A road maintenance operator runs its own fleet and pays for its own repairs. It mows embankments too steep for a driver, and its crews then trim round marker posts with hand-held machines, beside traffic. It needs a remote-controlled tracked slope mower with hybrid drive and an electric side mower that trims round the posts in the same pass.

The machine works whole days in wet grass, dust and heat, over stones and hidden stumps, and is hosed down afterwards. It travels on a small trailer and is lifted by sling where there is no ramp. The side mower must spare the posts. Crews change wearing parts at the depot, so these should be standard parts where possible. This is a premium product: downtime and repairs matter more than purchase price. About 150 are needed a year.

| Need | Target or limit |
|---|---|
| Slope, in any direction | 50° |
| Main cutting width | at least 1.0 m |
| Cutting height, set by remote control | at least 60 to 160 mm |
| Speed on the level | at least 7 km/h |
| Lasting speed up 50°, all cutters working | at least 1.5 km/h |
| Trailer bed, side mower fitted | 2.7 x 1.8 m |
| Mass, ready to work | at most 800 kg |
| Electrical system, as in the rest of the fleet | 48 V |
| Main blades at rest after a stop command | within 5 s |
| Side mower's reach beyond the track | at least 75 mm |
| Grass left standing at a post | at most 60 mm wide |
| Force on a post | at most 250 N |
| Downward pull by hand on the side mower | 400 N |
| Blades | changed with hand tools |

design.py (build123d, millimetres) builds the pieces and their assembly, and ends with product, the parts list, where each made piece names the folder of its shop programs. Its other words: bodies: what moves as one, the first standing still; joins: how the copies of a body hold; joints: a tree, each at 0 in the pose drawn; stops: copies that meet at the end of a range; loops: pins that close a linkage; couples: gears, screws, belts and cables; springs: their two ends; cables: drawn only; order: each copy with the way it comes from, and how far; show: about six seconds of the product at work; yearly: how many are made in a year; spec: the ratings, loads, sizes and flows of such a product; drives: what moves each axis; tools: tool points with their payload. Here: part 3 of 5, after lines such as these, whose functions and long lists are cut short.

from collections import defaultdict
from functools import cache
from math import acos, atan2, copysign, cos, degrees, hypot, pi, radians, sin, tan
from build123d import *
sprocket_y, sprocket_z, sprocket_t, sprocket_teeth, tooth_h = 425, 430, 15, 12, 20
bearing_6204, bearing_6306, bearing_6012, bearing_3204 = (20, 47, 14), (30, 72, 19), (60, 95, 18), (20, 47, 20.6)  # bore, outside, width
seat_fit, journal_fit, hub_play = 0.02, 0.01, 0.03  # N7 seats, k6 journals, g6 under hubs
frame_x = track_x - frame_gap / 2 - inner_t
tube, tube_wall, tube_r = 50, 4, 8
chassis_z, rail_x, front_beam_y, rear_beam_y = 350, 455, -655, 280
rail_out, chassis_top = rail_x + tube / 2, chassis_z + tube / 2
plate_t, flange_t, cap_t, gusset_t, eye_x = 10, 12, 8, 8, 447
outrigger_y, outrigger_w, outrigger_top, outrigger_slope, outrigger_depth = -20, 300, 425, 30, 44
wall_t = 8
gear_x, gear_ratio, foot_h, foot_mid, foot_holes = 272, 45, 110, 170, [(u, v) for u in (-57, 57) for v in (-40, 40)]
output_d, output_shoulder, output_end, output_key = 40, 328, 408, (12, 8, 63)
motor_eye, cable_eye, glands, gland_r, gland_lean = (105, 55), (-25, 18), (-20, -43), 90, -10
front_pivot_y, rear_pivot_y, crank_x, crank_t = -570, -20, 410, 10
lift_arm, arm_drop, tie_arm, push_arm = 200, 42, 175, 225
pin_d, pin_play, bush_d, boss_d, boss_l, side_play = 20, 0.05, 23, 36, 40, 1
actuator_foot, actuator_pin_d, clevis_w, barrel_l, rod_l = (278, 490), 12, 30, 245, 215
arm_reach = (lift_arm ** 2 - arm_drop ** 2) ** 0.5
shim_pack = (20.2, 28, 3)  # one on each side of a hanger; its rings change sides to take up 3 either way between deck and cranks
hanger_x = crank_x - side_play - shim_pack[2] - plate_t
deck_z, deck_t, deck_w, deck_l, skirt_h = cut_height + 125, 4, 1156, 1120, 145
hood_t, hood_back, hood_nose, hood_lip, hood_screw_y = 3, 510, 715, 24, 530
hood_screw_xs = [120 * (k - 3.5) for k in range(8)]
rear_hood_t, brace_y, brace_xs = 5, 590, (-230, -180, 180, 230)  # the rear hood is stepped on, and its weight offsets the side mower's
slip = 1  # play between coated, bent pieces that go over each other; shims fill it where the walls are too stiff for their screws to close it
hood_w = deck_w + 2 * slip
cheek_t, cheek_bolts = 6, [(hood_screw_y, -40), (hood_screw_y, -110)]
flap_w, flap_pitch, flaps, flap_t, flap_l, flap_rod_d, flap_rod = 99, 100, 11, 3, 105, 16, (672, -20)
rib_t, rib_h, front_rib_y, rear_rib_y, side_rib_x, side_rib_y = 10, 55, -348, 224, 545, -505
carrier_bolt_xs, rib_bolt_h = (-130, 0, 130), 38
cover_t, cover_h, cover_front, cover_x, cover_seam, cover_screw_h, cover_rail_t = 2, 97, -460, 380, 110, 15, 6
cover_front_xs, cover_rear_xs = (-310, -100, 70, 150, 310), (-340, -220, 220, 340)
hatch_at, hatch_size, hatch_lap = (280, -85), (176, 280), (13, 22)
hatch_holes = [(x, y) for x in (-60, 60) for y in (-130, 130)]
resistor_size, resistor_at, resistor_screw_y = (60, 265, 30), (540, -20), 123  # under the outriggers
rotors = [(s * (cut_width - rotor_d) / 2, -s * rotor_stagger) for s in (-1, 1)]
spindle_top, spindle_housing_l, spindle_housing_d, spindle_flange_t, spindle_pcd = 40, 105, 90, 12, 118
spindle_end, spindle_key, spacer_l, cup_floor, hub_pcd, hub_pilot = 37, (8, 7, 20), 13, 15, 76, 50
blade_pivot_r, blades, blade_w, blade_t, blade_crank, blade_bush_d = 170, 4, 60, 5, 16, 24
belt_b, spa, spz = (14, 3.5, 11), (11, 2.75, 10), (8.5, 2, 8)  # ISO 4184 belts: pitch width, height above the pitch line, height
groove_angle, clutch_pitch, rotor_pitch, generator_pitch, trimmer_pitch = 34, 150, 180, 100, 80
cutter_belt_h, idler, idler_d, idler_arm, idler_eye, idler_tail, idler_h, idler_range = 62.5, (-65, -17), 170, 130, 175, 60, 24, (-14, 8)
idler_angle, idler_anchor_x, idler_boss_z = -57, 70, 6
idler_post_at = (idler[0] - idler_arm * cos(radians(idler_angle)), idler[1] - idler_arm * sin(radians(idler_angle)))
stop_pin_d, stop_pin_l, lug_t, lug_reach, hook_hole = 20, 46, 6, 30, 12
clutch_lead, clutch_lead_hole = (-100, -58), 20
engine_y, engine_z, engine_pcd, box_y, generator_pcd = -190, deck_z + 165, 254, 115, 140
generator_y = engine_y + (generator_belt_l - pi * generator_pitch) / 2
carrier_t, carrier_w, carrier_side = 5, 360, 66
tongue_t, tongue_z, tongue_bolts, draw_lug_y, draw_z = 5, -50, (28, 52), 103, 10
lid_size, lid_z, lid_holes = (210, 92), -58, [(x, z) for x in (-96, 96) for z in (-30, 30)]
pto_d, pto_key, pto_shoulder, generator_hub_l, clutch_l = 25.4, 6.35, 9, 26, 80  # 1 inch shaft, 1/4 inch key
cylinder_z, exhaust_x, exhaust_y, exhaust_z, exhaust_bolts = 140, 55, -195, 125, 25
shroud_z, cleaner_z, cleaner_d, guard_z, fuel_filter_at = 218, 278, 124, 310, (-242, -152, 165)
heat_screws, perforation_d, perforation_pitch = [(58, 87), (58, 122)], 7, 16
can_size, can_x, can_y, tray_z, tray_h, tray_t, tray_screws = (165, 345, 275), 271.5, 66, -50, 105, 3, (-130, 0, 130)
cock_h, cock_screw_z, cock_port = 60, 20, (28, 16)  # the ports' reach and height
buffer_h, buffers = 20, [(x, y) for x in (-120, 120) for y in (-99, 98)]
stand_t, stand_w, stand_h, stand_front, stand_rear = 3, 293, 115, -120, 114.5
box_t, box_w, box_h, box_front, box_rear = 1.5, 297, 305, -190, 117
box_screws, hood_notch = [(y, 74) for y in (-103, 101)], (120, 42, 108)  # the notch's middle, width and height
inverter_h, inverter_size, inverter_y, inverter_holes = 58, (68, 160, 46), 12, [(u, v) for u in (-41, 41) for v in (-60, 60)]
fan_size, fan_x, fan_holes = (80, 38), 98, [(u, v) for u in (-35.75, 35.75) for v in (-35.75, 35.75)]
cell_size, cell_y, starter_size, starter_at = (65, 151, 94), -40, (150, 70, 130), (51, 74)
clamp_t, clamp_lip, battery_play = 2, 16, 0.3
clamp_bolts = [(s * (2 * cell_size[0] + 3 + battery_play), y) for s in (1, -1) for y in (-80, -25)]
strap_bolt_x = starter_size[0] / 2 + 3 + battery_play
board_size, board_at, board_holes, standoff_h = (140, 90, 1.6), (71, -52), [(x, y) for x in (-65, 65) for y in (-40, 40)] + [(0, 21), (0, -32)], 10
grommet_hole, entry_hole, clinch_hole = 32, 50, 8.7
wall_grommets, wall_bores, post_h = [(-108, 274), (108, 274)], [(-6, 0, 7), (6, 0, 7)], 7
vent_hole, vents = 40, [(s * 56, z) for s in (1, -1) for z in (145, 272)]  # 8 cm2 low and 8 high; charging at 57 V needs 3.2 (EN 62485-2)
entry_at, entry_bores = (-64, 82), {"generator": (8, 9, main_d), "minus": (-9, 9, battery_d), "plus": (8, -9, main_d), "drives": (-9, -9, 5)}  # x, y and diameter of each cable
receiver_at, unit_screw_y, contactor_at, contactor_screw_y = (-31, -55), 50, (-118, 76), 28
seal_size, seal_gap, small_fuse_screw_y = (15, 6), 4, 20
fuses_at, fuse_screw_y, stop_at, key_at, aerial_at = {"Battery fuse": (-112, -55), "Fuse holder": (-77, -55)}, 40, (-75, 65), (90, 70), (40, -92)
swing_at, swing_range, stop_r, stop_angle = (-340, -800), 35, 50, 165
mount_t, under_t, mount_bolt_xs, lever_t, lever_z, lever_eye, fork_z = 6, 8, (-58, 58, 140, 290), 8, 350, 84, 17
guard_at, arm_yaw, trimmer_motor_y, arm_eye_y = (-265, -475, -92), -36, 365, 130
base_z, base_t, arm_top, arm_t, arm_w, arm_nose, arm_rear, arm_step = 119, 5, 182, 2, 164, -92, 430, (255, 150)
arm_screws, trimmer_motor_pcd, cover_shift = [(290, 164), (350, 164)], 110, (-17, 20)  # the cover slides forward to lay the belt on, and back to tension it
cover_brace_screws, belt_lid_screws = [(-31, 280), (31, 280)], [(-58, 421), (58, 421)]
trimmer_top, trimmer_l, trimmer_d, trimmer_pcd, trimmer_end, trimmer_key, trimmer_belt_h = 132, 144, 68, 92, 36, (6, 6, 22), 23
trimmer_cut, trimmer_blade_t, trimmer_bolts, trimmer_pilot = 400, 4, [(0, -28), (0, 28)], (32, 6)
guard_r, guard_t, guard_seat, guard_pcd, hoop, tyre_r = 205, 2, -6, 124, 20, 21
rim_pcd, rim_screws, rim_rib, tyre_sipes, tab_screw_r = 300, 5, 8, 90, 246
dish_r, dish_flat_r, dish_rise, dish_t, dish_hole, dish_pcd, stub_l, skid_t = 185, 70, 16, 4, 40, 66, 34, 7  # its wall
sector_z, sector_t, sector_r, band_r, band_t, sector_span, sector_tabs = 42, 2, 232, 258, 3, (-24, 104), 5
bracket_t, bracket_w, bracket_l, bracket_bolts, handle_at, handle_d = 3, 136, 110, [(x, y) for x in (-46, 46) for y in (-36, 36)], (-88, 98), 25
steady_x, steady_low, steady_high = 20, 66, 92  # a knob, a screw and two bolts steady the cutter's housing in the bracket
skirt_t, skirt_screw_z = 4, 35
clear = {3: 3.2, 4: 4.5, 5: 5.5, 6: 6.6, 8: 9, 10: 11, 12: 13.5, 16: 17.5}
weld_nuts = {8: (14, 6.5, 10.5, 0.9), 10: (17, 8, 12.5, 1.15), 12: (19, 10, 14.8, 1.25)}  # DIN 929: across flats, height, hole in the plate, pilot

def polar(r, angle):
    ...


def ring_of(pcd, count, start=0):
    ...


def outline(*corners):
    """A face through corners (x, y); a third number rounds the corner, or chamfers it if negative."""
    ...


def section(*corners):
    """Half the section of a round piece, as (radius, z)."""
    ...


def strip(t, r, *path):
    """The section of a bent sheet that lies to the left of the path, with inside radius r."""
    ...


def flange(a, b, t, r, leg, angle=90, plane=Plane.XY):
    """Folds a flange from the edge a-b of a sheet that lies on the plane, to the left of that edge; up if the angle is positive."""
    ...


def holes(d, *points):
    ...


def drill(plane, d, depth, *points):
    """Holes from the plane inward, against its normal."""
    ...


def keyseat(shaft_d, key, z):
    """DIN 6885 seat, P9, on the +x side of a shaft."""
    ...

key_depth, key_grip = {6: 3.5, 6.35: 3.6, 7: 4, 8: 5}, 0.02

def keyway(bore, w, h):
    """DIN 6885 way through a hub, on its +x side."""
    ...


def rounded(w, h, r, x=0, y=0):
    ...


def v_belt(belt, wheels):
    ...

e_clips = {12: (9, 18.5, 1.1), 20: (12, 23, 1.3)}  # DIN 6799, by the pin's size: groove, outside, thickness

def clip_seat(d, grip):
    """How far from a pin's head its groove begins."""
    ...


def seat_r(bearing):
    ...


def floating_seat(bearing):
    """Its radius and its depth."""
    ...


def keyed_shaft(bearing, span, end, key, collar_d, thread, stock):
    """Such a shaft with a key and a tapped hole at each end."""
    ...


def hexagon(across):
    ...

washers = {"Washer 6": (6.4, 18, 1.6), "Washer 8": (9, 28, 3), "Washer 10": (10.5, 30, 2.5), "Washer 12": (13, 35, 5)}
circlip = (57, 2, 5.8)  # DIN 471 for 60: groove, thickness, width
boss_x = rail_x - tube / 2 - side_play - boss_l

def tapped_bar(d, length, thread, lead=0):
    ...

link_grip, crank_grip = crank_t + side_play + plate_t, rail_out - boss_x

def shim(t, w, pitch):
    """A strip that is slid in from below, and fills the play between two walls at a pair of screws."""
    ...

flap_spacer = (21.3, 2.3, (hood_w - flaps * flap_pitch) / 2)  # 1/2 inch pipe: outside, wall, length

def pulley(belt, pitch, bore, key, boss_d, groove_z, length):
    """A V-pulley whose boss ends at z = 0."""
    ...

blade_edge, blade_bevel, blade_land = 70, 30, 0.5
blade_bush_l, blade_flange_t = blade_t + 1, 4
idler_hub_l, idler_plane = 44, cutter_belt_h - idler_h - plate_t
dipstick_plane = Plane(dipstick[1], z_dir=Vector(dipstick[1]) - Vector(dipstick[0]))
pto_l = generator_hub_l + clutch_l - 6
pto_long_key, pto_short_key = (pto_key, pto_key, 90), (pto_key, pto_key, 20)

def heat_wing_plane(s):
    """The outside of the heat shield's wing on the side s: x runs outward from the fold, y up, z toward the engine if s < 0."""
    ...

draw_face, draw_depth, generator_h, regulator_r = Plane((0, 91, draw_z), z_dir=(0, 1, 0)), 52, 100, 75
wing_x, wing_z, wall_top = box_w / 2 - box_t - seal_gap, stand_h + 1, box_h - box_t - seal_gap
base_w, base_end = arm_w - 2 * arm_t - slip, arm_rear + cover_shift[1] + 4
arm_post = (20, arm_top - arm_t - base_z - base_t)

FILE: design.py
@cache
def make_arm_cover():
    """Its top face is z = 0. It slides on its screws with the motor, to tension the belt."""
    t, top = arm_t, Plane.XY.offset(-arm_t)
    x, shift, travel = arm_w / 2 - 2 * t, sum(cover_shift) / 2, cover_shift[1] - cover_shift[0]
    corners = [(-x, arm_rear), (-x, -48), (-46, arm_nose), (46, arm_nose), (x, -48), (x, arm_rear)]
    with BuildPart() as part:
        with BuildSketch(top):
            add(outline(*corners))
            holes(60.3, (0, trimmer_motor_y))
            holes(clear[8], *[(u, trimmer_motor_y + v) for u, v in ring_of(trimmer_motor_pcd, 4, 45)])
            holes(clear[6], *cover_brace_screws, *belt_lid_screws)
            with Locations((0, arm_eye_y - shift)):
                SlotCenterToCenter(travel, clear[8], rotation=90, mode=Mode.SUBTRACT)
        extrude(amount=t)
        for a, b in zip(corners, corners[1:]):
            gap = (Vector(*b) - Vector(*a)).normalized() * 0.5
            flange(Vector(*a) + gap, Vector(*b) - gap, t, t, 44, -90, top)
        with BuildSketch(Plane.YZ):
            y, z = arm_step[0], arm_step[1] - arm_top
            add(outline((y - 20, z - 20), (arm_rear, z - 20), (arm_rear, z), (y, z)))
            with Locations(*[(y - shift, z - arm_top) for y, z in arm_screws]):
                SlotCenterToCenter(travel, clear[8])
        extrude(amount=arm_w, both=True, mode=Mode.SUBTRACT)
    return part.part


@cache
def make_cover_shim():
    return shim(slip / 2, 24, arm_screws[1][0] - arm_screws[0][0])


def cover_angle(half, front, back, drop, screws):
    """An angle under the arm's cover, screwed on from above."""
    with BuildPart() as part:
        extrude(Plane.YZ * strip(arm_t, arm_t, (back, -drop), (back, 0), (front, 0)), half, both=True)
        drill(Plane.XY, clinch_hole, arm_t, *screws)
    return part.part


@cache
def make_cover_brace():
    y = cover_brace_screws[0][1]
    return cover_angle(62, y - 12, y + 14, 14, cover_brace_screws)


@cache
def make_belt_lid():
    """It shuts the arm's rear end, through which the belt is led onto the motor's pulley."""
    return cover_angle(base_w / 2 - base_t - 3, belt_lid_screws[0][1] - 8, arm_rear + 3, arm_post[1] - 2, belt_lid_screws)


@cache
def make_handle_bracket():
    t, half, y, low = bracket_t, bracket_w / 2, bracket_l / 2, sector_z + sector_t
    wall = outline((-y, low + 2 * t), (y, low + 2 * t), (y, base_z), (handle_at[0] + 6, base_z), (handle_at[0] - 17, handle_at[1] + 12, 12), (handle_at[0] - 17, handle_at[1] - 14, 12), (-y, low + 26, 8))
    with BuildPart() as part:
        extrude(Plane.XZ * strip(t, t, (-half, low + 3 * t), (-half, low), (half, low), (half, low + 3 * t)), y, both=True)
        for x in (-half, half - t):
            extrude(Plane.YZ.offset(x) * wall, t)
        flange((-steady_x - 20, -y), (steady_x + 20, -y), t, t, 30, 90, Plane.XY.offset(low))
        drill(Plane.XY.offset(low + t), trimmer_d + 4, t)
        drill(Plane.XY.offset(low + t), weld_nuts[8][2], t, *bracket_bolts)
        drill(Plane.XZ.offset(y + 2 * t), weld_nuts[8][2], t, (-steady_x, steady_low), (steady_x, steady_low))
        drill(Plane.YZ.offset(half), weld_nuts[8][2], bracket_w, (0, steady_high))
        drill(Plane.YZ.offset(half), clear[8], bracket_w, handle_at)
    return part.part


steady_l = 35


@cache
def make_star_knob():
    with BuildPart() as part:
        revolve(section((0, -steady_l), (4, -steady_l), (4, 0), (7, 0), (7, 8), (16, 11), (16, 20, 3), (0, 20)), Axis.Z)
        drill(Plane.XY.offset(20), 9, 20, *ring_of(36, 7))
    return part.part


@cache
def make_handle():
    return tapped_bar(handle_d, bracket_w - 2 * bracket_t, 8)


tab_angles = [sector_span[0] + 3 + k * (sector_span[1] - sector_span[0] - 6) / (sector_tabs - 1) for k in range(sector_tabs)]


def arc_section(r, t, z0, z1):
    return Rot(0, 0, sector_span[0]) * section((r, z0), (r + t, z0), (r + t, z1), (r, z1))


@cache
def make_sector_plate():
    with BuildPart() as part:
        with BuildSketch():
            with BuildLine():
                rim = CenterArc((0, 0), sector_r, sector_span[0], sector_span[1] - sector_span[0])
                Polyline(rim @ 1, (-50, 40), (40, -10), rim @ 0)
            make_face()
            Circle(82)
            for angle in tab_angles:
                Rectangle(band_r - 3, 16, rotation=angle, align=(Align.MIN, Align.CENTER))
            holes(clear[6], *[polar(tab_screw_r, angle) for angle in tab_angles])
            holes(trimmer_d + 4, (0, 0))
            holes(clear[8], *bracket_bolts)
        extrude(amount=sector_t)
    return part.part


band_h = 25
skirt_screw_angles = [a + (6 if a < 40 else -6) for a in tab_angles]


def radial_plane(r, angle, z):
    return Plane((*polar(r, angle), z), z_dir=polar(1, angle))


@cache
def make_skirt_band():
    with BuildPart() as part:
        revolve(arc_section(band_r, band_t, sector_z + 6 - band_h, sector_z + 6), Axis.Z, sector_span[1] - sector_span[0])
        for angle in skirt_screw_angles:
            drill(radial_plane(band_r + band_t, angle, skirt_screw_z), clear[6], band_t + 1)
    return part.part


@cache
def make_skirt_lug():
    with BuildPart() as part:
        with BuildSketch():
            add(rounded(40, 18, 3, x=tab_screw_r + 10))
            Circle(band_r, mode=Mode.INTERSECT)
            holes(6, (tab_screw_r, 0))
        extrude(amount=lug_t)
    return part.part


@cache
def make_skirt():
    with BuildPart() as part:
        revolve(arc_section(band_r + band_t, skirt_t, -70, sector_z + 4), Axis.Z, sector_span[1] - sector_span[0])
        for angle in skirt_screw_angles:
            drill(radial_plane(band_r + band_t + skirt_t, angle, skirt_screw_z), clear[6], skirt_t + 1)
    return part.part


@cache
def make_trimmer_housing():
    seat, width = seat_r(bearing_6204), bearing_6204[2]
    top, low, flange_z, r, nose = trimmer_top, trimmer_top - trimmer_l, base_z + base_t, trimmer_d / 2, (bearing_6012[0] + journal_fit) / 2
    groove, clip_t = circlip[0] / 2, circlip[1] + 0.15
    shoulder, (loose, depth) = guard_seat + bearing_6012[2], floating_seat(bearing_6204)
    with BuildPart() as part:
        revolve(section((seat, low, -0.8), (nose, low, -1), (nose, guard_seat - clip_t), (groove, guard_seat - clip_t), (groove, guard_seat), (nose, guard_seat), (nose, shoulder), (r, shoulder, -0.5),
                        (r, flange_z), (56, flange_z, -0.5), (56, top, -1), (loose, top, -0.8), (loose, top - depth), (20, top - depth), (20, low + width), (seat, low + width)), Axis.Z)
        drill(Plane.XY.offset(top), clear[8], top - flange_z, *ring_of(trimmer_pcd, 4, 45))
    return part.part


@cache
def make_trimmer_spindle(stock=0):
    return keyed_shaft(bearing_6204, trimmer_l, trimmer_end, trimmer_key, 26, 8, stock)


@cache
def make_trimmer_pulley():
    return pulley(spz, trimmer_pitch, bearing_6204[0], trimmer_key, 28, trimmer_belt_h, trimmer_end + 1)


@cache
def make_trimmer_belt():
    return v_belt(spz, [(0, 0, trimmer_pitch / 2), (0, trimmer_motor_y, trimmer_pitch / 2)])


@cache
def make_trimmer_hub():
    """Its boss bears on the lower bearing at z = 0, and its pilot centres the blade."""
    r, end, pilot = bearing_6204[0] / 2, trimmer_end + 1, trimmer_pilot[0] / 2
    with BuildPart() as part:
        revolve(section((r, 0, -0.5), (14, 0), (14, 3), (20, 3, -1), (20, end - 12, 3), (36, end - 12, -1), (36, end, -1), (pilot, end), (pilot, end + trimmer_pilot[1], -1), (r, end + trimmer_pilot[1], -0.5)), Axis.Z)
        drill(Plane.XY.offset(end), 8, 12, *trimmer_bolts)
        keyway(bearing_6204[0], *trimmer_key[:2])
    return part.part


trimmer_blade_w, trimmer_edge = 60, 100


@cache
def make_trimmer_blade():
    w, r = trimmer_blade_w / 2, trimmer_cut / 2
    rise = (trimmer_blade_t - blade_land) / tan(radians(blade_bevel))
    with BuildPart() as part:
        with BuildSketch():
            Rectangle(trimmer_blade_w, trimmer_cut - 5)
            holes(trimmer_pilot[0] + 0.4, (0, 0))
            holes(clear[8], *trimmer_bolts)
        extrude(amount=trimmer_blade_t)
        bevel = Plane.XZ.offset(-trimmer_edge) * outline((w, blade_land), (w, trimmer_blade_t), (w - rise, trimmer_blade_t))
        for angle in (0, 180):
            extrude(Rot(0, 0, angle) * bevel, -r, mode=Mode.SUBTRACT)
    return part.part


@cache
def make_dish_stub():
    """It carries the spindle on below the blade, for the dish's bearing; it stands on the hub's pilot at z = 0."""
    r, collar = bearing_3204[0] / 2, stub_l - bearing_3204[2]
    with BuildPart() as part:
        revolve(section((clear[8] / 2, -6), (r - hub_play / 2, -6, -0.8), (r - hub_play / 2, 0), (14, 0, -0.5), (14, collar, -0.5), (r - hub_play / 2, collar), (r - hub_play / 2, stub_l - 0.2, -0.8), (clear[8] / 2, stub_l - 0.2)), Axis.Z)
    return part.part


dish_flange_t = 6


@cache
def make_dish_boss():
    """The dish sits under z = 0, and holds the bearing in."""
    seat, width = seat_r(bearing_3204), bearing_3204[2]
    with BuildPart() as part:
        revolve(section((seat, 0, -0.8), (41, 0, -0.5), (41, dish_flange_t, -0.5), (27.5, dish_flange_t), (27.5, width + 3, -1), (20, width + 3, -0.5), (20, width), (seat, width)), Axis.Z)
        drill(Plane.XY.offset(dish_flange_t), clear[5], dish_flange_t, *ring_of(dish_pcd, 4))
    return part.part


@cache
def make_skid_ring():
    """It takes the wear under the dish, and hides the spindle's bolt; its top is z = 0."""
    with BuildPart() as part:
        revolve(section((dish_hole / 2 - 3, -skid_t, -1), (46, -skid_t, -5), (46, 0), (dish_hole / 2 - 3, 0)), Axis.Z)
        drill(Plane.XY, 5, skid_t, *ring_of(dish_pcd, 4))
    return part.part


dish_profile = [(0, 0), (dish_flat_r, 0), (dish_r, dish_rise)]


@cache
def make_glide_dish():
    """It runs free under the blade, and carries the head over the ground; its rim bears 1.1 kN. Its floor's upper face is z = 0."""
    with BuildPart() as part:
        revolve(Plane.XZ * strip(dish_t, 10, *dish_profile[::-1]), Axis.Z)
        drill(Plane.XY, dish_hole, dish_t)
        drill(Plane.XY, clear[5], dish_t, *ring_of(dish_pcd, 4))
    return part.part


@cache
def make_guard_hub():
    """The guard disc sits under z = 0, and holds the bearing in."""
    seat, width = seat_r(bearing_6012), bearing_6012[2]
    with BuildPart() as part:
        revolve(section((seat, 0, -0.8), (69, 0, -0.5), (69, 7, -0.5), (55, 7), (55, width + 8, -2), (43, width + 8, -0.5), (43, width), (seat, width)), Axis.Z)
        drill(Plane.XY.offset(7), clear[6], 7, *ring_of(guard_pcd, 6, 30))
    return part.part


@cache
def make_guard_disc():
    with BuildPart() as part:
        with BuildSketch():
            Circle(guard_r - hoop - 3)
            holes(88, (0, 0))
            holes(clear[6], *ring_of(guard_pcd, 6, 30), *rim_holes)
        extrude(amount=guard_t)
    return part.part


rim_holes = ring_of(rim_pcd, rim_screws, -25)


@cache
def make_rim_flange():
    """Its edge stands out beyond the hoop, into the tyre's groove."""
    with BuildPart() as part:
        with BuildSketch():
            Circle(guard_r + rim_rib)
            holes(rim_pcd - 30, (0, 0))
            holes(clear[6], *rim_holes)
        extrude(amount=guard_t)
    return part.part


hoop_wall, hoop_corner = 2, 3


@cache
def make_guard_rim():
    with BuildPart() as part:
        with BuildSketch(Plane.XZ):
            with Locations((guard_r - hoop / 2, hoop / 2)):
                RectangleRounded(hoop, hoop, hoop_corner)
                RectangleRounded(hoop - 2 * hoop_wall, hoop - 2 * hoop_wall, hoop_corner - hoop_wall, mode=Mode.SUBTRACT)
        revolve(axis=Axis.Z)
    return part.part


@cache
def make_guard_tyre():
    """Stretched by 2 % onto the rim. It has a lip over the hoop and one under the flange, whose edge lies in its groove, so that it comes off neither way."""
    bed, low, seat = round(guard_r / 1.021, 1), guard_seat - 2 * guard_t, guard_seat - guard_t
    groove = bed + rim_rib + 1
    with BuildPart() as part:
        with BuildSketch(Plane.XZ):
            with Locations((guard_r + 9, 0)):
                Circle(tyre_r)
                holes(2.4, *[polar(tyre_r, angle) for angle in (-70, 70)])  # grooves of the side walls
            add(outline((guard_r - 30, low), (groove, low), (groove, seat), (bed, seat), (bed, seat + hoop), (guard_r - 30, seat + hoop)), mode=Mode.SUBTRACT)
        revolve(axis=Axis.Z)
        for s in (1, -1):  # herringbone tread
            crown = Pos(guard_r + 9) * Rot(0, -s * 24, 0) * Plane.YZ.offset(tyre_r - 1.5).location * Rot(0, 0, s * 50)
            extrude([Rot(0, 0, 360 * (k + 0.25 * s) / tyre_sipes + 1) * crown * rounded(24, 2, 0) for k in range(tyre_sipes)], 3, mode=Mode.SUBTRACT)
    return part.part


trimmer_motor_l, trimmer_cap_l = 158, 68
trimmer_shoulder = trimmer_top + 2 * trimmer_belt_h - arm_top


@cache
def make_trimmer_motor():
    """It stands on the arm's cover at z = 0."""
    with BuildPart() as part:
        revolve(section((14.05, -arm_t), (30, -arm_t), (30, 0), (66, 0), (66, 14), (67.5, 15), (67.5, trimmer_motor_l), (7.05, trimmer_motor_l), (7.05, 140), (42, 140), (42, 24), (14.05, 24)), Axis.Z)
        extrude([Rot(0, 0, 90 * k) * rounded(10, 24, 0, x=66) for k in range(4)], 5, mode=Mode.SUBTRACT)  # drains
        drill(Plane.XY.offset(16), 8, 16, *ring_of(trimmer_motor_pcd, 4, 45))
    return part.part


@cache
def make_trimmer_rotor():
    end = trimmer_shoulder - trimmer_end
    with BuildPart() as part:
        revolve(section((0, end), (10, end, -1), (10, trimmer_shoulder), (14, trimmer_shoulder), (14, 24.3), (41.5, 24.3), (41.5, 139.7),
                        (7, 139.7), (7, trimmer_motor_l + 10), (30, trimmer_motor_l + 10), (30, trimmer_motor_l + 16), (0, trimmer_motor_l + 16)), Axis.Z)
        keyseat(20, trimmer_key, end + 3 + trimmer_key[2] / 2)
        drill(Plane.XY.offset(end + 22), 8, 22)
    return part.part


@cache
def make_trimmer_brake():
    """Springs close it on the rotor's disc when the supply is cut."""
    with BuildPart() as part:
        revolve(section((7.5, 0), (44, 0), (44, 36, 2), (0, 36), (0, 16.3), (31, 16.3), (31, 9.7), (7.5, 9.7)), Axis.Z)
    return part.part


cap_gland = Plane((*polar(50, 20), trimmer_cap_l + 13), (0, 0, 1), polar(1, 20))


@cache
def make_trimmer_cap():
    """The motor's brake and driver lie under it."""
    with BuildPart() as part:
        revolve(section((46, 0), (72, 0), (72, trimmer_cap_l, 4), (34, trimmer_cap_l), (34, trimmer_cap_l + 26), (0, trimmer_cap_l + 26), (0, 38), (46, 38)), Axis.Z)
        extrude(cap_gland * hexagon(20), -20)
    return part.part


@cache
def make_warning_lamp():
    with BuildPart() as part:
        revolve(section((0, 0), (36, 0), (36, 11), (32, 12), (31, 20, 4), (0, 21)), Axis.Z)
    return part.part


# ---------------------------------------------------------------- Where each copy sits, in the order of assembly

UP, DOWN, FRONT, REAR = (0, 0, 1), (0, 0, -1), (0, -1, 0), (0, 1, 0)
places, bodies, joins, joints, couples, stops, loops, drives, springs = defaultdict(list), defaultdict(list, chassis=[]), [], [], [], [], [], [], []


def at(x, y, z, way=UP, x_way=None):
    """A place whose z axis points the given way."""
    return Plane(origin=(x, y, z), x_dir=x_way, z_dir=way).location


def side_on(s, x, t, y=0, z=0):
    """For a plate t thick that is drawn in y and z, its inner face x from the middle on the side s."""
    return at(x if s > 0 else -x - t, y, z, (1, 0, 0), REAR)


def middle_of(pair):
    return [(a + b) / 2 for a, b in zip(*pair)]


def face_on(x, y, z, s=1):
    """For a plate that is drawn in x and z."""
    return at(x, y, z, (0, -s, 0), (s, 0, 0))


def axis_of(place):
    return tuple(round(v, 6) for v in Plane(place).z_dir)


def point(place, x=0, y=0, z=0):
    return [round(v, 3) for v in (place * Pos(x, y, z)).position]


OVER = Rot(180, 0, 0)


def register(piece, place, body):
    places[piece].append(place)
    bodies[body].append(name := f"{piece}-{len(places[piece])}")
    return name


def join(kind, a, *others):
    joins.extend([a, b, kind] for b in others)


def hinge(name, on, place, **more):
    joints.append({"name": name, "type": "hinge", "on": on, "moves": name, "at": point(place), "axis": axis_of(place), **more})

class Stage:
    """What is put together at one station, step by step."""

    def __init__(self, name, body):
        self.name, self.body, self.steps = name, body, []

    def put(self, piece, place, way=None, travel=200, body=None, weld=(), press=(), **how):
        """Fits one copy; it comes along its own z axis unless a way is given."""
        name = register(piece, place, body or self.body)
        self.steps.append({"put": [name], **(how or {"from": way or axis_of(place), "travel": travel})})
        join("weld", name, *weld)
        join("press", name, *press)
        return name

    def many(self, piece, spots, travel=100, body=None, then=None):
        """Fits copies along their own z axes; `then` leads on from there into the open."""
        names = [register(piece, place, body or self.body) for place in spots]
        for way in dict.fromkeys(map(axis_of, spots)):
            how = {"path": [[travel * v for v in way], then]} if then else {"from": way, "travel": travel}
            self.steps.append({"put": [n for n, p in zip(names, spots) if axis_of(p) == way], **how})
        return names

    def unit(self, way, travel, *parts):
        """Fits the parts (piece, place, body) of one bought unit."""
        names = [register(*part) for part in parts]
        self.steps.append({"put": names, "from": way, "travel": travel})
        return names

    def take(self, stage, way=None, travel=None, **how):
        self.steps += [{"group": stage.name, "steps": stage.steps}, {"put": ["@" + stage.name], **(how or {"from": way, "travel": travel})}]

    def bearing(self, size, place, inner_body, outer_body, shaft, housing):
        inner, outer = self.unit(axis_of(place), 80, (f"Inner ring {size}", place, inner_body), (f"Outer ring {size}", place, outer_body))
        if shaft:
            join("press", inner, shaft)
        if housing:
            join("press", outer, housing)
        return inner, outer

    def end_bolt(self, d, place, body=None):
        """A washer and a bolt that hold a hub on its shaft."""
        self.put(f"Washer {d}", place, travel=40, body=body)
        return self.put({8: "Bolt M8x20", 10: "Bolt M10x20", 12: "Bolt M12x25"}[d], place * Pos(0, 0, washers[f"Washer {d}"][2]), travel=40, body=body)

    def key(self, piece, shaft, place, shaft_d, z, body):
        return self.put(piece, place * Pos(shaft_d / 2 - key_depth[keys[piece][1]], 0, z), tuple(Plane(place).x_dir), 20, body, press=[shaft])

    def pin(self, piece, place, d, grip, body=None, clip_from=UP, shimmed=False):
        name = self.put(piece, place, travel=grip + 12, body=body)
        if shimmed:
            self.put("Shim pack", place * OVER * Pos(0, 0, grip + 0.1 - shim_pack[2]), travel=12, body=body)
        if d == pin_d:
            self.put("Pin washer", place * OVER * Pos(0, 0, grip + 0.25), travel=8, body=body)
        seat = at(*point(place * OVER, z=clip_seat(d, grip) + 0.02), axis_of(place * OVER), -Vector(clip_from))
        join("snap", self.put(f"Clip {e_clips[d][0]}", seat, clip_from, 40, body), name)
        return name

    def clinch(self, piece, sheet, spots):
        join("press", sheet, *self.many(piece, spots, 20))

    def weld_nuts(self, d, plate, spots):
        join("weld", plate, *self.many(f"Weld nut M{d}", spots, 12))

    def spring(self, piece, a, b, across, *path):
        """Hooks a spring in between two eyes (body, point), in plates that lie across the given way."""
        along = (Vector(*b[1]) - Vector(*a[1])).normalized()
        name = self.put(piece, at(*a[1], along, Vector(across) - along * along.dot(Vector(across))), body=a[0], path=list(path))
        springs.append({"copy": name, "from": list(a), "to": list(b)})
        return name


keys = {"Key 12x8x63": output_key, "Key 8x7x20": spindle_key, "Key 6x6x22": trimmer_key, "Key 6.35x90": pto_long_key, "Key 6.35x20": pto_short_key}
sides = {-1: "right", 1: "left"}  # as the machine drives, engine first
line = Stage("mower", "chassis")

# Every screw in a tapped hole or weld nut is set with medium threadlocker, which is not listed as a join
# Belts and tracks are endless, and are laid on with their tensioners slack; the order calls that "wound"

# The deck: welded by MAG
deck = Stage("deck", "deck")
on_deck = Pos(0, 0, deck_z)
shell = deck.put("Deck shell", on_deck)
ribs = [deck.put("Cross rib", face_on(0, y + rib_t, deck_z), UP, weld=[shell]) for y in (front_rib_y, rear_rib_y)]
hangers = {(s, y): deck.put("Hanger", side_on(s, hanger_x, plate_t, y + arm_reach, deck_z), UP, weld=[shell, rib]) for s in sides for y, rib in zip((front_pivot_y, rear_pivot_y), ribs)}
deck.put("Cover rail", face_on(0, cover_front + cover_t + cover_rail_t, deck_z), UP, weld=[shell])
for s in sides:
    deck.put("Side rib", side_on(s, side_rib_x, cheek_t, side_rib_y, deck_z), UP, weld=[shell])
idler_pivot = on_deck * Pos(*idler_post_at) * Rot(0, 0, idler_angle)
deck.put("Idler post", idler_pivot, weld=[shell])
idler_stop = deck.put("Stop pin", idler_pivot * Pos(-idler_tail, 0, -deck_t), weld=[shell])
idler_hook = point(idler_pivot, idler_eye, 0, idler_h + plate_t / 2)
idler_anchor = [idler_anchor_x, rear_rib_y - lug_reach, idler_hook[2]]
idler_span = (Vector(*idler_anchor) - Vector(*idler_hook)).length
deck.put("Spring lug", at(idler_anchor_x, rear_rib_y, idler_hook[2], UP, FRONT), FRONT, weld=[ribs[1]])

# The brake resistors give their heat to the deck
for s in sides:
    place = on_deck * Pos(s * resistor_at[0], resistor_at[1])
    deck.put("Brake resistor", place)
    deck.many("Screw M6x16", [place * Pos(0, u * resistor_screw_y, -deck_t) * OVER for u in sides], 200)
    deck.many("Locknut M6", [place * Pos(0, u * resistor_screw_y, 3) for u in sides], 40)

# Belt idler: its spring holds 500 N in the slack run; it takes up 35 of stretch, and gives 60 to lay the belt on.
# In braking that run is the tight one. The belt then grips the clutch with 27 Nm, and with 21 Nm at the end of the take-up, so the brake's 20 Nm stop the rotors (0.31 kg m2) in 4.1 s
hinge("idler arm", "deck", idler_pivot, range=list(idler_range))
arm = Stage("idler arm", "idler arm")
idler_lever = arm.put("Idler arm", idler_pivot * Pos(0, 0, idler_h))
idler_boss = arm.put("Crank boss", idler_pivot * Pos(0, 0, idler_boss_z), weld=[idler_lever])
arm.put("Long bush", idler_pivot * Pos(0, 0, idler_boss_z), press=[idler_boss])
idler_seat = on_deck * Pos(*idler, idler_h + plate_t)
hinge("idler", "idler arm", idler_seat)
_, idler_wheel = arm.unit(UP, 60, ("Idler hub", idler_seat, "idler arm"), ("Idler pulley", idler_seat, "idler"))
arm.put("Bolt M12x70", idler_seat * Pos(0, 0, idler_hub_l))
arm.put("Locknut M12", idler_seat * Pos(0, 0, -plate_t) * OVER)
deck.take(arm, UP, 200)
deck.end_bolt(10, idler_pivot * Pos(0, 0, idler_boss_z + boss_l + 0.3))
stops += [{"joint": "idler arm", "at": end, "between": [idler_lever, idler_stop]} for end in idler_range]

# Rotors
rotor_pulleys = {}
for s, (x, y) in zip(sides, rotors):
    rotor, seat = f"{sides[s]} rotor", on_deck * Pos(x, y)
    top, low, middle = spindle_top, spindle_top - spindle_housing_l, spindle_top - spindle_housing_l / 2
    hinge(rotor, "deck", seat)
    head = Stage(f"{sides[s]} spindle", rotor)
    housing = head.put("Spindle housing", seat, body="deck")
    inner, _ = head.bearing(6306, seat * Pos(0, 0, top - bearing_6306[2]), rotor, "deck", None, housing)
    shaft = head.put("Spindle", seat * Pos(0, 0, middle), DOWN, press=[inner])
    head.bearing(6306, seat * Pos(0, 0, low + bearing_6306[2]) * OVER, rotor, "deck", shaft, None)
    deck.take(head, UP, 250)
    deck.many("Bolt M10x16", [seat * Pos(*p, -deck_t) * OVER for p in ring_of(spindle_pcd, 4, 45)])
    deck.put("Spindle spacer", seat * Pos(0, 0, low) * OVER, body=rotor)
    for way in (1, -1):
        deck.key("Key 8x7x20", shaft, seat, bearing_6306[0], middle + way * (spindle_housing_l / 2 + spindle_end - 3 - spindle_key[2] / 2), rotor)
    rotor_pulleys[rotor] = deck.put("Rotor pulley", seat * Pos(0, 0, top), body=rotor)
    deck.end_bolt(12, seat * Pos(0, 0, top + spindle_end + 1), rotor)
    under = seat * Pos(0, 0, low - spacer_l - cup_floor - plate_t)
    deck.put("Blade hub", under * Pos(0, 0, plate_t), DOWN, body=rotor)
    cutter = Stage(f"{sides[s]} cutter", rotor)
    cutter.put("Blade carrier", under)
    for k in range(blades):
        pivot = under * Rot(0, 0, 360 * k / blades) * Pos(blade_pivot_r, 0)
        hinge(blade := f"{sides[s]} blade {k + 1}", rotor, pivot, holds_by="load")
        cutter.put("Blade", pivot * Pos(0, 0, -blade_bush_l), DOWN, 60, blade)
        cutter.put("Blade bush", pivot * Pos(0, 0, -blade_bush_l), DOWN, 60)
        cutter.put("Blade bolt", pivot * Pos(0, 0, -blade_bush_l - blade_flange_t) * OVER, travel=60)
        cutter.put("Washer 12", pivot * Pos(0, 0, plate_t), travel=60)
        cutter.put("Blade nut", pivot * Pos(0, 0, plate_t + washers["Washer 12"][2]), travel=60)  # 110 Nm
    deck.take(cutter, DOWN, 200)
    deck.many("Bolt M10x25", [under * Pos(*p) * OVER for p in ring_of(hub_pcd, 4, 45)], body=rotor)
    deck.end_bolt(12, under * OVER, rotor)

# Hoods with their flaps
for end, turn, t in (("front", 180, hood_t), ("rear", 0, rear_hood_t)):
    place = on_deck * Rot(0, 0, turn)
    guard = Stage(f"{end} hood", "deck")
    sheet = guard.put("Hood" if turn else "Rear hood", place)
    for s in sides:
        guard.put("Cheek", place * side_on(s, hood_w / 2, cheek_t), axis_of(place * at(0, 0, 0, (s, 0, 0))), 60, weld=[sheet])
    if not turn:
        guard.put("Hood brace", place * Pos(0, brace_y), DOWN, 60)
        guard.many("Screw M8x25", [place * Pos(x, brace_y, t) for x in brace_xs])
        guard.many("Locknut M8", [place * Pos(x, brace_y, -t) * OVER for x in brace_xs])
    rod_axis = place * Pos(0, *flap_rod)
    along = rod_axis * at(0, 0, 0, (1, 0, 0))
    row = Stage(f"{end} flaps", "deck")
    row.put("Flap rod", along)
    for k in range(flaps):
        x = (k - (flaps - 1) / 2) * flap_pitch
        hinge(flap := f"{end} flap {k + 1}", "deck", along * Pos(0, 0, x), slack=True)
        row.put("Flap", rod_axis * Pos(x, 0), axis_of(along), deck_w + flap_w, flap)
    row.many("Flap spacer", [rod_axis * at(s * (hood_w / 2 - flap_spacer[2]), 0, 0, (s, 0, 0)) for s in sides])
    guard.take(row, DOWN, 250)
    guard.many("Screw M8x20", [rod_axis * at(s * (hood_w / 2 + cheek_t), 0, 0, (s, 0, 0)) for s in sides])
    deck.take(guard, axis_of(place * at(0, 0, 0, REAR)), 250)
    deck.many("Screw M8x20" if turn else "Screw M8x25", [place * Pos(x, hood_screw_y, t) for x in hood_screw_xs])
    deck.many("Locknut M8", [place * Pos(x, hood_screw_y, -deck_t) * OVER for x in hood_screw_xs])
    for s in sides:
        deck.put("Cheek shim", place * side_on(s, deck_w / 2, slip, *middle_of(cheek_bolts)), DOWN, 150)
    deck.many("Screw M8x25", [place * at(s * (hood_w / 2 + cheek_t), y, z, (s, 0, 0)) for s in sides for y, z in cheek_bolts])
    deck.many("Locknut M8", [place * at(s * (deck_w / 2 - deck_t), y, z, (-s, 0, 0)) for s in sides for y, z in cheek_bolts], 40)

# The control box's stand, with inverters and fans
engine_at, generator_at = Pos(0, engine_y, engine_z), Pos(0, generator_y, engine_z)
box_foot = Pos(0, box_y, engine_z)
box_at = box_foot * Pos(0, 0, buffer_h)
shelf_at, wall_at = box_at * Pos(0, 0, stand_h), box_at * face_on(0, stand_front, 0)
box = Stage("control box", "deck")
stand = box.put("Box stand", box_at)
box_wall = box.put("Box wall", wall_at, weld=[stand])
box.put("Battery stop", shelf_at * face_on(0, cell_y + cell_size[1] / 2 + battery_play + stand_t, 6), UP, 40, weld=[stand])
walls = {s: box_at * at(s * (stand_w / 2 - stand_t), inverter_y, inverter_h, (-s, 0, 0), (0, 0, s)) for s in sides}
contactor_feet = [shelf_at * Pos(contactor_at[0], contactor_at[1] + s * contactor_screw_y) for s in sides]
box.clinch("Clinch nut", stand, [shelf_at * Pos(*p, -stand_t) * OVER for p in (*clamp_bolts, *[(starter_at[0] + s * strap_bolt_x, starter_at[1]) for s in sides])]
           + [wall * Pos(s * (z - inverter_h), y - inverter_y) for s, wall in walls.items() for y, z in box_screws])
box.clinch("Stud M6x15", stand, [wall * Pos(*p, -stand_t) for wall in walls.values() for p in inverter_holes])
box.clinch("Stud M5x12", stand, [foot * Pos(0, 0, -stand_t) for foot in contactor_feet])
for p in wall_grommets:
    join("snap", box.put("Wall grommet", wall_at * Pos(*p, stand_t), travel=20), box_wall)
join("snap", box_wall, *box.many("Vent", [wall_at * Pos(*p, stand_t) for p in vents], 20))
join("snap", box.put("Shelf grommet", shelf_at * Pos(*entry_at), travel=20), stand)
box.many("Rubber buffer", [box_at * Pos(*p) * OVER for p in buffers], 30)
box.many("Bolt M8x10", [box_at * Pos(*p, stand_t) for p in buffers], 30)
for s, wall in walls.items():
    box.put("Inverter", wall, path=[[-s * 20, 0, 0], [0, 250, 0]])
    box.many("Nut M6", [wall * Pos(*p, 5) for p in inverter_holes], 60)
    fan_at = wall_at * Pos(s * fan_x, inverter_h, stand_t)
    box.put("Fan", fan_at, travel=60)
    box.many("Screw M4x45", [fan_at * Pos(*p, fan_size[1]) for p in fan_holes], 60)

# Generator, box, engine and clutch on their carrier
power = Stage("power unit", "deck")
carrier = power.put("Engine carrier", Pos(0, 0, engine_z))
power.put("Draw lug", box_foot * face_on(0, draw_lug_y + lug_t, 0), UP, 40, weld=[carrier])
power.weld_nuts(8, carrier, [at(s * (carrier_w / 2 - carrier_t), can_y + y, engine_z + tray_z + 20, (-s, 0, 0)) for s in sides for y in tray_screws])
join("snap", power.put("Carrier grommet", Pos(*clutch_lead, engine_z), travel=20), carrier)
hinge("generator", "deck", generator_at)
_, generator_rotor, _ = power.unit(UP, 200, ("Generator", generator_at, "deck"), ("Generator rotor", generator_at, "generator"), ("Regulator", generator_at * Pos(0, 0, generator_h), "deck"))
power.many("Bolt M8x16", [generator_at * Pos(*p, -carrier_t) * OVER for p in ring_of(generator_pcd, 4, 45)], 200)
power.put("Bolt M8x55", box_foot * at(0, draw_lug_y + lug_t, draw_z, REAR), travel=70)
power.take(box, UP, 200)
power.many("Bolt M8x12", [box_foot * Pos(*p, -carrier_t) * OVER for p in buffers], 200)
hinge("crankshaft", "deck", engine_at)
crankcase, crankshaft, *_ = power.unit(UP, 500, ("Crankcase", engine_at, "deck"), ("Crankshaft", engine_at, "crankshaft"), ("Engine shroud", engine_at, "deck"), ("Fan guard", engine_at * Pos(0, 0, guard_z), "deck"),
                                       ("Fuel filter", engine_at * Pos(*fuel_filter_at), "deck"), ("Dipstick", engine_at * dipstick_plane.location, "deck"))
power.many("Bolt M10x25", [engine_at * Pos(*p, -carrier_t) * OVER for p in ring_of(engine_pcd, 4, 45)], 200)
power.key("Key 6.35x90", crankshaft, engine_at, pto_d, -pto_shoulder - pto_l / 2, "crankshaft")
power.key("Key 6.35x20", generator_rotor, generator_at, pto_d, -pto_shoulder - generator_hub_l / 2, "generator")
clutch_at, hub_end = (place * Pos(0, 0, -pto_shoulder - generator_hub_l) for place in (engine_at, generator_at))
engine_pulley = power.put("Generator pulley", clutch_at, DOWN, body="crankshaft")
generator_pulley = power.put("Generator pulley", hub_end, DOWN, body="generator")
power.end_bolt(12, hub_end * OVER, "generator")
generator_belt = power.put("Generator belt", Pos(0, 0, engine_z - pto_shoulder - generator_hub_l / 2), in_place="wound")
_, clutch = power.unit(DOWN, 200, ("Clutch coil", clutch_at * Rot(0, 0, 90), "deck"), ("Clutch pulley", clutch_at, "crankshaft"))
power.put("Washer 12", clutch_at * Pos(0, 0, -clutch_l) * OVER, body="crankshaft")
power.put("Crank bolt", clutch_at * Pos(0, 0, -clutch_l - washers["Washer 12"][2]) * OVER, body="crankshaft")
tongue_at = engine_at * Pos(carrier_w / 2 - carrier_t, 0, tongue_z)
power.put("Clutch tongue", tongue_at, DOWN)
power.many("Bolt M8x20", [tongue_at * at(carrier_t, y, 0, (1, 0, 0)) for y in tongue_bolts], 40)
power.many("Locknut M8", [tongue_at * at(-tongue_t, y, 0, (-1, 0, 0)) for y in tongue_bolts], 20)
service_at = at(0, rear_rib_y + rib_t + carrier_t, engine_z + lid_z, REAR, (1, 0, 0))
power.put("Service lid", service_at, travel=40)
power.many("Screw M6x10", [service_at * Pos(*p, cover_t) for p in lid_holes], 30)
deck.spring("Idler spring", ("deck", idler_anchor), ("idler arm", idler_hook), UP, [95, 0, 0], [0, 0, 150])
deck.take(power, UP, 300)
for y, way in ((front_rib_y - slip - carrier_t, FRONT), (rear_rib_y + rib_t + carrier_t, REAR)):
    deck.many("Bolt M10x16", [at(x, y, deck_z + rib_bolt_h, way) for x in carrier_bolt_xs], 250)
cutter_belt = deck.put("Cutter belt", on_deck * Pos(0, 0, cutter_belt_h), in_place="wound")
couples += [{"follows": name, "drive": "crankshaft", "between": [wheel, clutch], "belt": cutter_belt} for name, wheel in rotor_pulleys.items()]
couples += [{"follows": "idler", "drive": "crankshaft", "between": [idler_wheel, clutch], "belt": cutter_belt, "crossed": True},
            {"follows": "generator", "drive": "crankshaft", "between": [generator_pulley, engine_pulley], "belt": generator_belt}]
drives.append({"joint": "crankshaft", "by": [crankcase, crankshaft], "rated": 47, "peak": 53.4, "speed": 21600, "brake": False})

for s, piece in ((-1, "Right belt cover"), (1, "Left belt cover")):
    cover = Stage(f"{sides[s]} belt cover", "deck")
    hatch = on_deck * Pos(s * hatch_at[0], s * hatch_at[1], cover_h)
    cover.clinch("Clinch nut", cover.put(piece, on_deck), [hatch * Pos(*p, -cover_t) * OVER for p in hatch_holes])
    deck.take(cover, path=[[0, 0, 134], [s * 520, 0, 0]])
    deck.put("Belt hatch", hatch, path=[[0, 0, 40], [s * 520, 0, 0]])
    deck.many("Screw M6x10", [hatch * Pos(*p, cover_t) for p in hatch_holes], 30)
deck.many("Screw M6x10", [at(x, cover_front, deck_z + cover_screw_h, FRONT) for x in cover_front_xs], 30)
deck.many("Screw M6x10", [at(x, rear_rib_y + rib_t + cover_t, deck_z + cover_screw_h, REAR) for x in cover_rear_xs], 30)
deck.unit(FRONT, 300, ("Silencer", engine_at, "deck"), ("Silencer jacket", engine_at, "deck"))
deck.many("Bolt M8x20", [engine_at * at(s * exhaust_x + u, exhaust_y - 8, exhaust_z, FRONT) for s in sides for u in (-exhaust_bolts, exhaust_bolts)])
deck.put("Heat shield", engine_at, FRONT, 300)
for s in sides:
    deck.many("Screw M6x10", [engine_at * heat_wing_plane(s).location * at(*p, 0, (0, 0, s)) for p in heat_screws])

# What stands on the control box's shelf, and its hood
clamp_at = shelf_at * Pos(0, 0, cell_size[2])
board_place = clamp_at * Pos(*board_at, standoff_h)
deck.unit(UP, 200, *[(piece, shelf_at * Pos(*contactor_at), "deck") for piece in ("Contactor", "Precharge module")])
deck.many("Nut M5", [foot * Pos(0, 0, 3) for foot in contactor_feet], 200)
cell_places = [shelf_at * Pos((k - 1.5) * cell_size[0], cell_y) for k in range(4)]
for place in cell_places:
    deck.put("Buffer battery", place, path=[[0, 0, 30], [0, 8, 0], [0, 0, 220]])
tray = Stage("electronics", "deck")
clamp = tray.put("Battery clamp", clamp_at)
for p in board_holes:
    tray.put("Standoff", clamp_at * Pos(*board_at) * Pos(*p), DOWN, 20, press=[clamp])
for piece, spot, reach, foot_t in (("Receiver", receiver_at, unit_screw_y, 4), *[(*fuse, fuse_screw_y, 3) for fuse in fuses_at.items()]):
    feet = [clamp_at * Pos(spot[0], spot[1] + s * reach) for s in sides]
    tray.clinch("Stud M5x12", clamp, feet)
    tray.put(piece, clamp_at * Pos(*spot, clamp_t))
    tray.many("Nut M5", [foot * Pos(0, 0, clamp_t + foot_t) for foot in feet])
deck.take(tray, path=[[0, 0, 22], [0, 10, 0], [0, 0, 220]])
deck.many("Bolt M6x110", [clamp_at * Pos(*p, clamp_t) for p in clamp_bolts], 220)
deck.put("Controller board", board_place)
deck.many("Board screw", [board_place * Pos(*p, board_size[2]) for p in board_holes], 150)
starter_place = shelf_at * Pos(*starter_at)
deck.put("Starter battery", starter_place, travel=250)
strap, strap_at = Stage("battery strap", "deck"), starter_place * Pos(0, 0, starter_size[2])
feet = [strap_at * Pos(0, s * small_fuse_screw_y) for s in sides]
strap.clinch("Stud M5x12", strap.put("Battery strap", strap_at), feet)
strap.put("Small fuse holder", strap_at * Pos(0, 0, clamp_t))
strap.many("Nut M5", [foot * Pos(0, 0, clamp_t + 3) for foot in feet])
deck.take(strap, UP, 200)
deck.many("Bolt M6x140", [starter_place * Pos(s * strap_bolt_x, 0, starter_size[2] + clamp_t) for s in sides], 220)
lid = Stage("box hood", "deck")
lid_top = box_at * Pos(0, 0, box_h)
box_hood = lid.put("Box hood", box_at)
join("glue", lid.put("Rain seal", lid_top * Pos(0, stand_front - stand_t / 2, -box_t) * OVER, travel=30), box_hood)
for s in sides:
    seal_at = box_at * at(s * (box_w / 2 - box_t), stand_front - 2 * stand_t - seal_size[0] / 2, (wing_z + wall_top - 3) / 2, (-s, 0, 0), UP)
    join("glue", lid.put("Side seal", seal_at, travel=30), box_hood)
lid.unit(UP, 80, ("Stop shroud", lid_top * Pos(*stop_at), "deck"), ("Stop button", lid_top * Pos(*stop_at), "deck"))
lid.put("Key switch", lid_top * Pos(*key_at))
lid.put("Aerial", lid_top * Pos(*aerial_at))
for piece, spot, d in (("Panel nut M22", stop_at, 22), ("Panel nut M22", key_at, 22), ("Panel nut M12", aerial_at, 12)):
    lid.put(piece, lid_top * Pos(*spot, -box_t) * OVER, travel=60)
deck.take(lid, UP, 400)
deck.many("Screw M6x10", [box_at * at(s * box_w / 2, y, z, (s, 0, 0)) for s in sides for y, z in box_screws], 20)
can_trays = {}
for s in sides:
    place = at(s * carrier_w / 2, can_y, engine_z + tray_z, UP, (s, 0, 0))
    can_trays[s] = deck.put("Can tray", place, UP, 400)
    deck.many("Screw M8x16", [place * at(tray_t, y, 20, (1, 0, 0)) for y in tray_screws], 40)

# The fuel cock opens one can at a time, so that the upper one can't siphon into the lower. On a bank the caps lie under the fuel, so their vents only let air in
cock_at = face_on(-can_x, can_y - can_size[1] / 2 - 6, engine_z + tray_z + cock_h)
cock, cock_lever = deck.unit(FRONT, 40, ("Fuel cock", cock_at, "deck"), ("Cock lever", cock_at, "fuel cock"))
deck.many("Screw M5x12", [cock_at * Pos(0, s * cock_screw_z, -tray_t) * OVER for s in sides], 30)
deck.many("Locknut M5", [cock_at * Pos(0, s * cock_screw_z, 3) for s in sides], 40)
hinge("fuel cock", "deck", cock_at, holds_by=[cock_lever, cock])

# The chassis: welded by MAG in a fixture
frame = Stage("chassis", "chassis")
front_beam = frame.put("Front beam", Pos(0, front_beam_y, chassis_z))
for x in mount_bolt_xs:
    frame.put("Beam sleeve", Pos(swing_at[0] + x, front_beam_y, chassis_top - tube), weld=[front_beam])
rails = {s: frame.put("Side rail", Pos(s * rail_x, front_beam_y + tube / 2, chassis_z), weld=[front_beam]) for s in sides}
rear_beam = frame.put("Rear beam", Pos(0, rear_beam_y, chassis_z), REAR, weld=rails.values())
plate_y, plate_x = rear_beam_y + tube / 2, gear_x + foot_mid
for s in sides:
    out = (s, 0, 0)
    frame.put("Beam cap", side_on(s, rail_out, cap_t, front_beam_y, chassis_z), out, weld=[front_beam])
    frame.put("Eye pad", Pos(s * eye_x, front_beam_y, chassis_top), weld=[front_beam])
    frame.put("Beam flange", side_on(s, frame_x - flange_t, flange_t, rear_beam_y, chassis_z), out, weld=[rear_beam])
    plate = frame.put("Motor plate", face_on(s * plate_x, plate_y + plate_t * (s > 0), sprocket_z, s), REAR, weld=[rear_beam])
    frame.put("Motor gusset", side_on(s, rail_x - gusset_t / 2, gusset_t, plate_y, chassis_top), UP, weld=[plate, rails[s]])
    frame.put("Outrigger wall", side_on(s, rail_out, wall_t, outrigger_y, chassis_z), out, weld=[rails[s]])
frame.put("Actuator lug", side_on(1, crank_x, crank_t, *actuator_foot), FRONT, weld=[plate])
for s in sides:
    frame.put("Eye bolt M12", Pos(s * eye_x, front_beam_y, chassis_top + flange_t))
    eye = at(s * (plate_x + motor_eye[0]), plate_y, sprocket_z + motor_eye[1], FRONT, (1, 0, 0))
    frame.put("Swivel eye", eye)  # slings pull across its shank, with up to 320 kg
    frame.put("Locknut M12", eye * Pos(0, 0, -plate_t) * OVER)

# Lift: a parallelogram of four bell cranks
ACROSS = (1, 0, 0)
shaft = Stage("lift shaft", "lift shaft")
lift_tube = shaft.put("Lift tube", at(-crank_x, front_pivot_y, chassis_z, ACROSS))
cranks = {}
for s in sides:
    place = at(s * boss_x, front_pivot_y, chassis_z, (s, 0, 0))
    crank = shaft.put("Front crank", side_on(s, crank_x, crank_t, front_pivot_y, chassis_z), (s, 0, 0), weld=[lift_tube])
    cranks[s, front_pivot_y] = (shaft.put("Crank boss", place, weld=[crank]), place)


def bush_crank(stage, s, y, crank):
    stage.put("Long bush", cranks[s, y][1], press=[cranks[s, y][0]])
    for u, v in ((arm_reach, -arm_drop), (0, tie_arm)):
        stage.put("Short bush", at(s * crank_x, y + u, chassis_z + v, (s, 0, 0)), press=[crank])


for k, s in enumerate(sides):
    bush_crank(shaft, s, front_pivot_y, f"Front crank-{k + 1}")
frame.take(shaft, UP, 300)
frame.put("Lift axle", at(0, front_pivot_y, chassis_z, ACROSS), travel=1200)
hinge("lift shaft", "chassis", at(0, front_pivot_y, chassis_z, ACROSS))
hinge("deck", "lift shaft", at(0, front_pivot_y + arm_reach, chassis_z - arm_drop, ACROSS))
for s in sides:
    frame.end_bolt(10, at(s * rail_out, front_pivot_y, chassis_z, (s, 0, 0)))
    crank = Stage(name := f"{sides[s]} crank", name)
    place = at(s * boss_x, rear_pivot_y, chassis_z, (s, 0, 0))
    cranks[s, rear_pivot_y] = (crank.put("Crank boss", place), place)
    bush_crank(crank, s, rear_pivot_y, crank.put("Rear crank", side_on(s, crank_x, crank_t, rear_pivot_y, chassis_z), (s, 0, 0), weld=[cranks[s, rear_pivot_y][0]]))
    frame.take(crank, UP, 300)
    frame.pin("Crank pin", place * OVER, pin_d, crank_grip, clip_from=DOWN)
    hinge(name, "chassis", at(s * crank_x, rear_pivot_y, chassis_z, ACROSS))
    loops.append({"between": [name, "deck"], "at": [s * crank_x, rear_pivot_y + arm_reach, chassis_z - arm_drop], "axis": ACROSS})
    hinge(tie := f"{sides[s]} tie", "lift shaft", at(s * crank_x, front_pivot_y, chassis_z + tie_arm, ACROSS))
    frame.put("Tie bar", side_on(s, crank_x + crank_t + side_play, plate_t, front_pivot_y, chassis_z + tie_arm), UP, body=tie)
    for y in (front_pivot_y, rear_pivot_y):
        frame.pin("Link pin", at(s * (crank_x - 0.1), y, chassis_z + tie_arm, (-s, 0, 0)), pin_d, link_grip, tie)
    loops.append({"between": [tie, name], "at": [s * crank_x, rear_pivot_y, chassis_z + tie_arm], "axis": ACROSS})

# Track units
track_units, brake_places = {}, {}
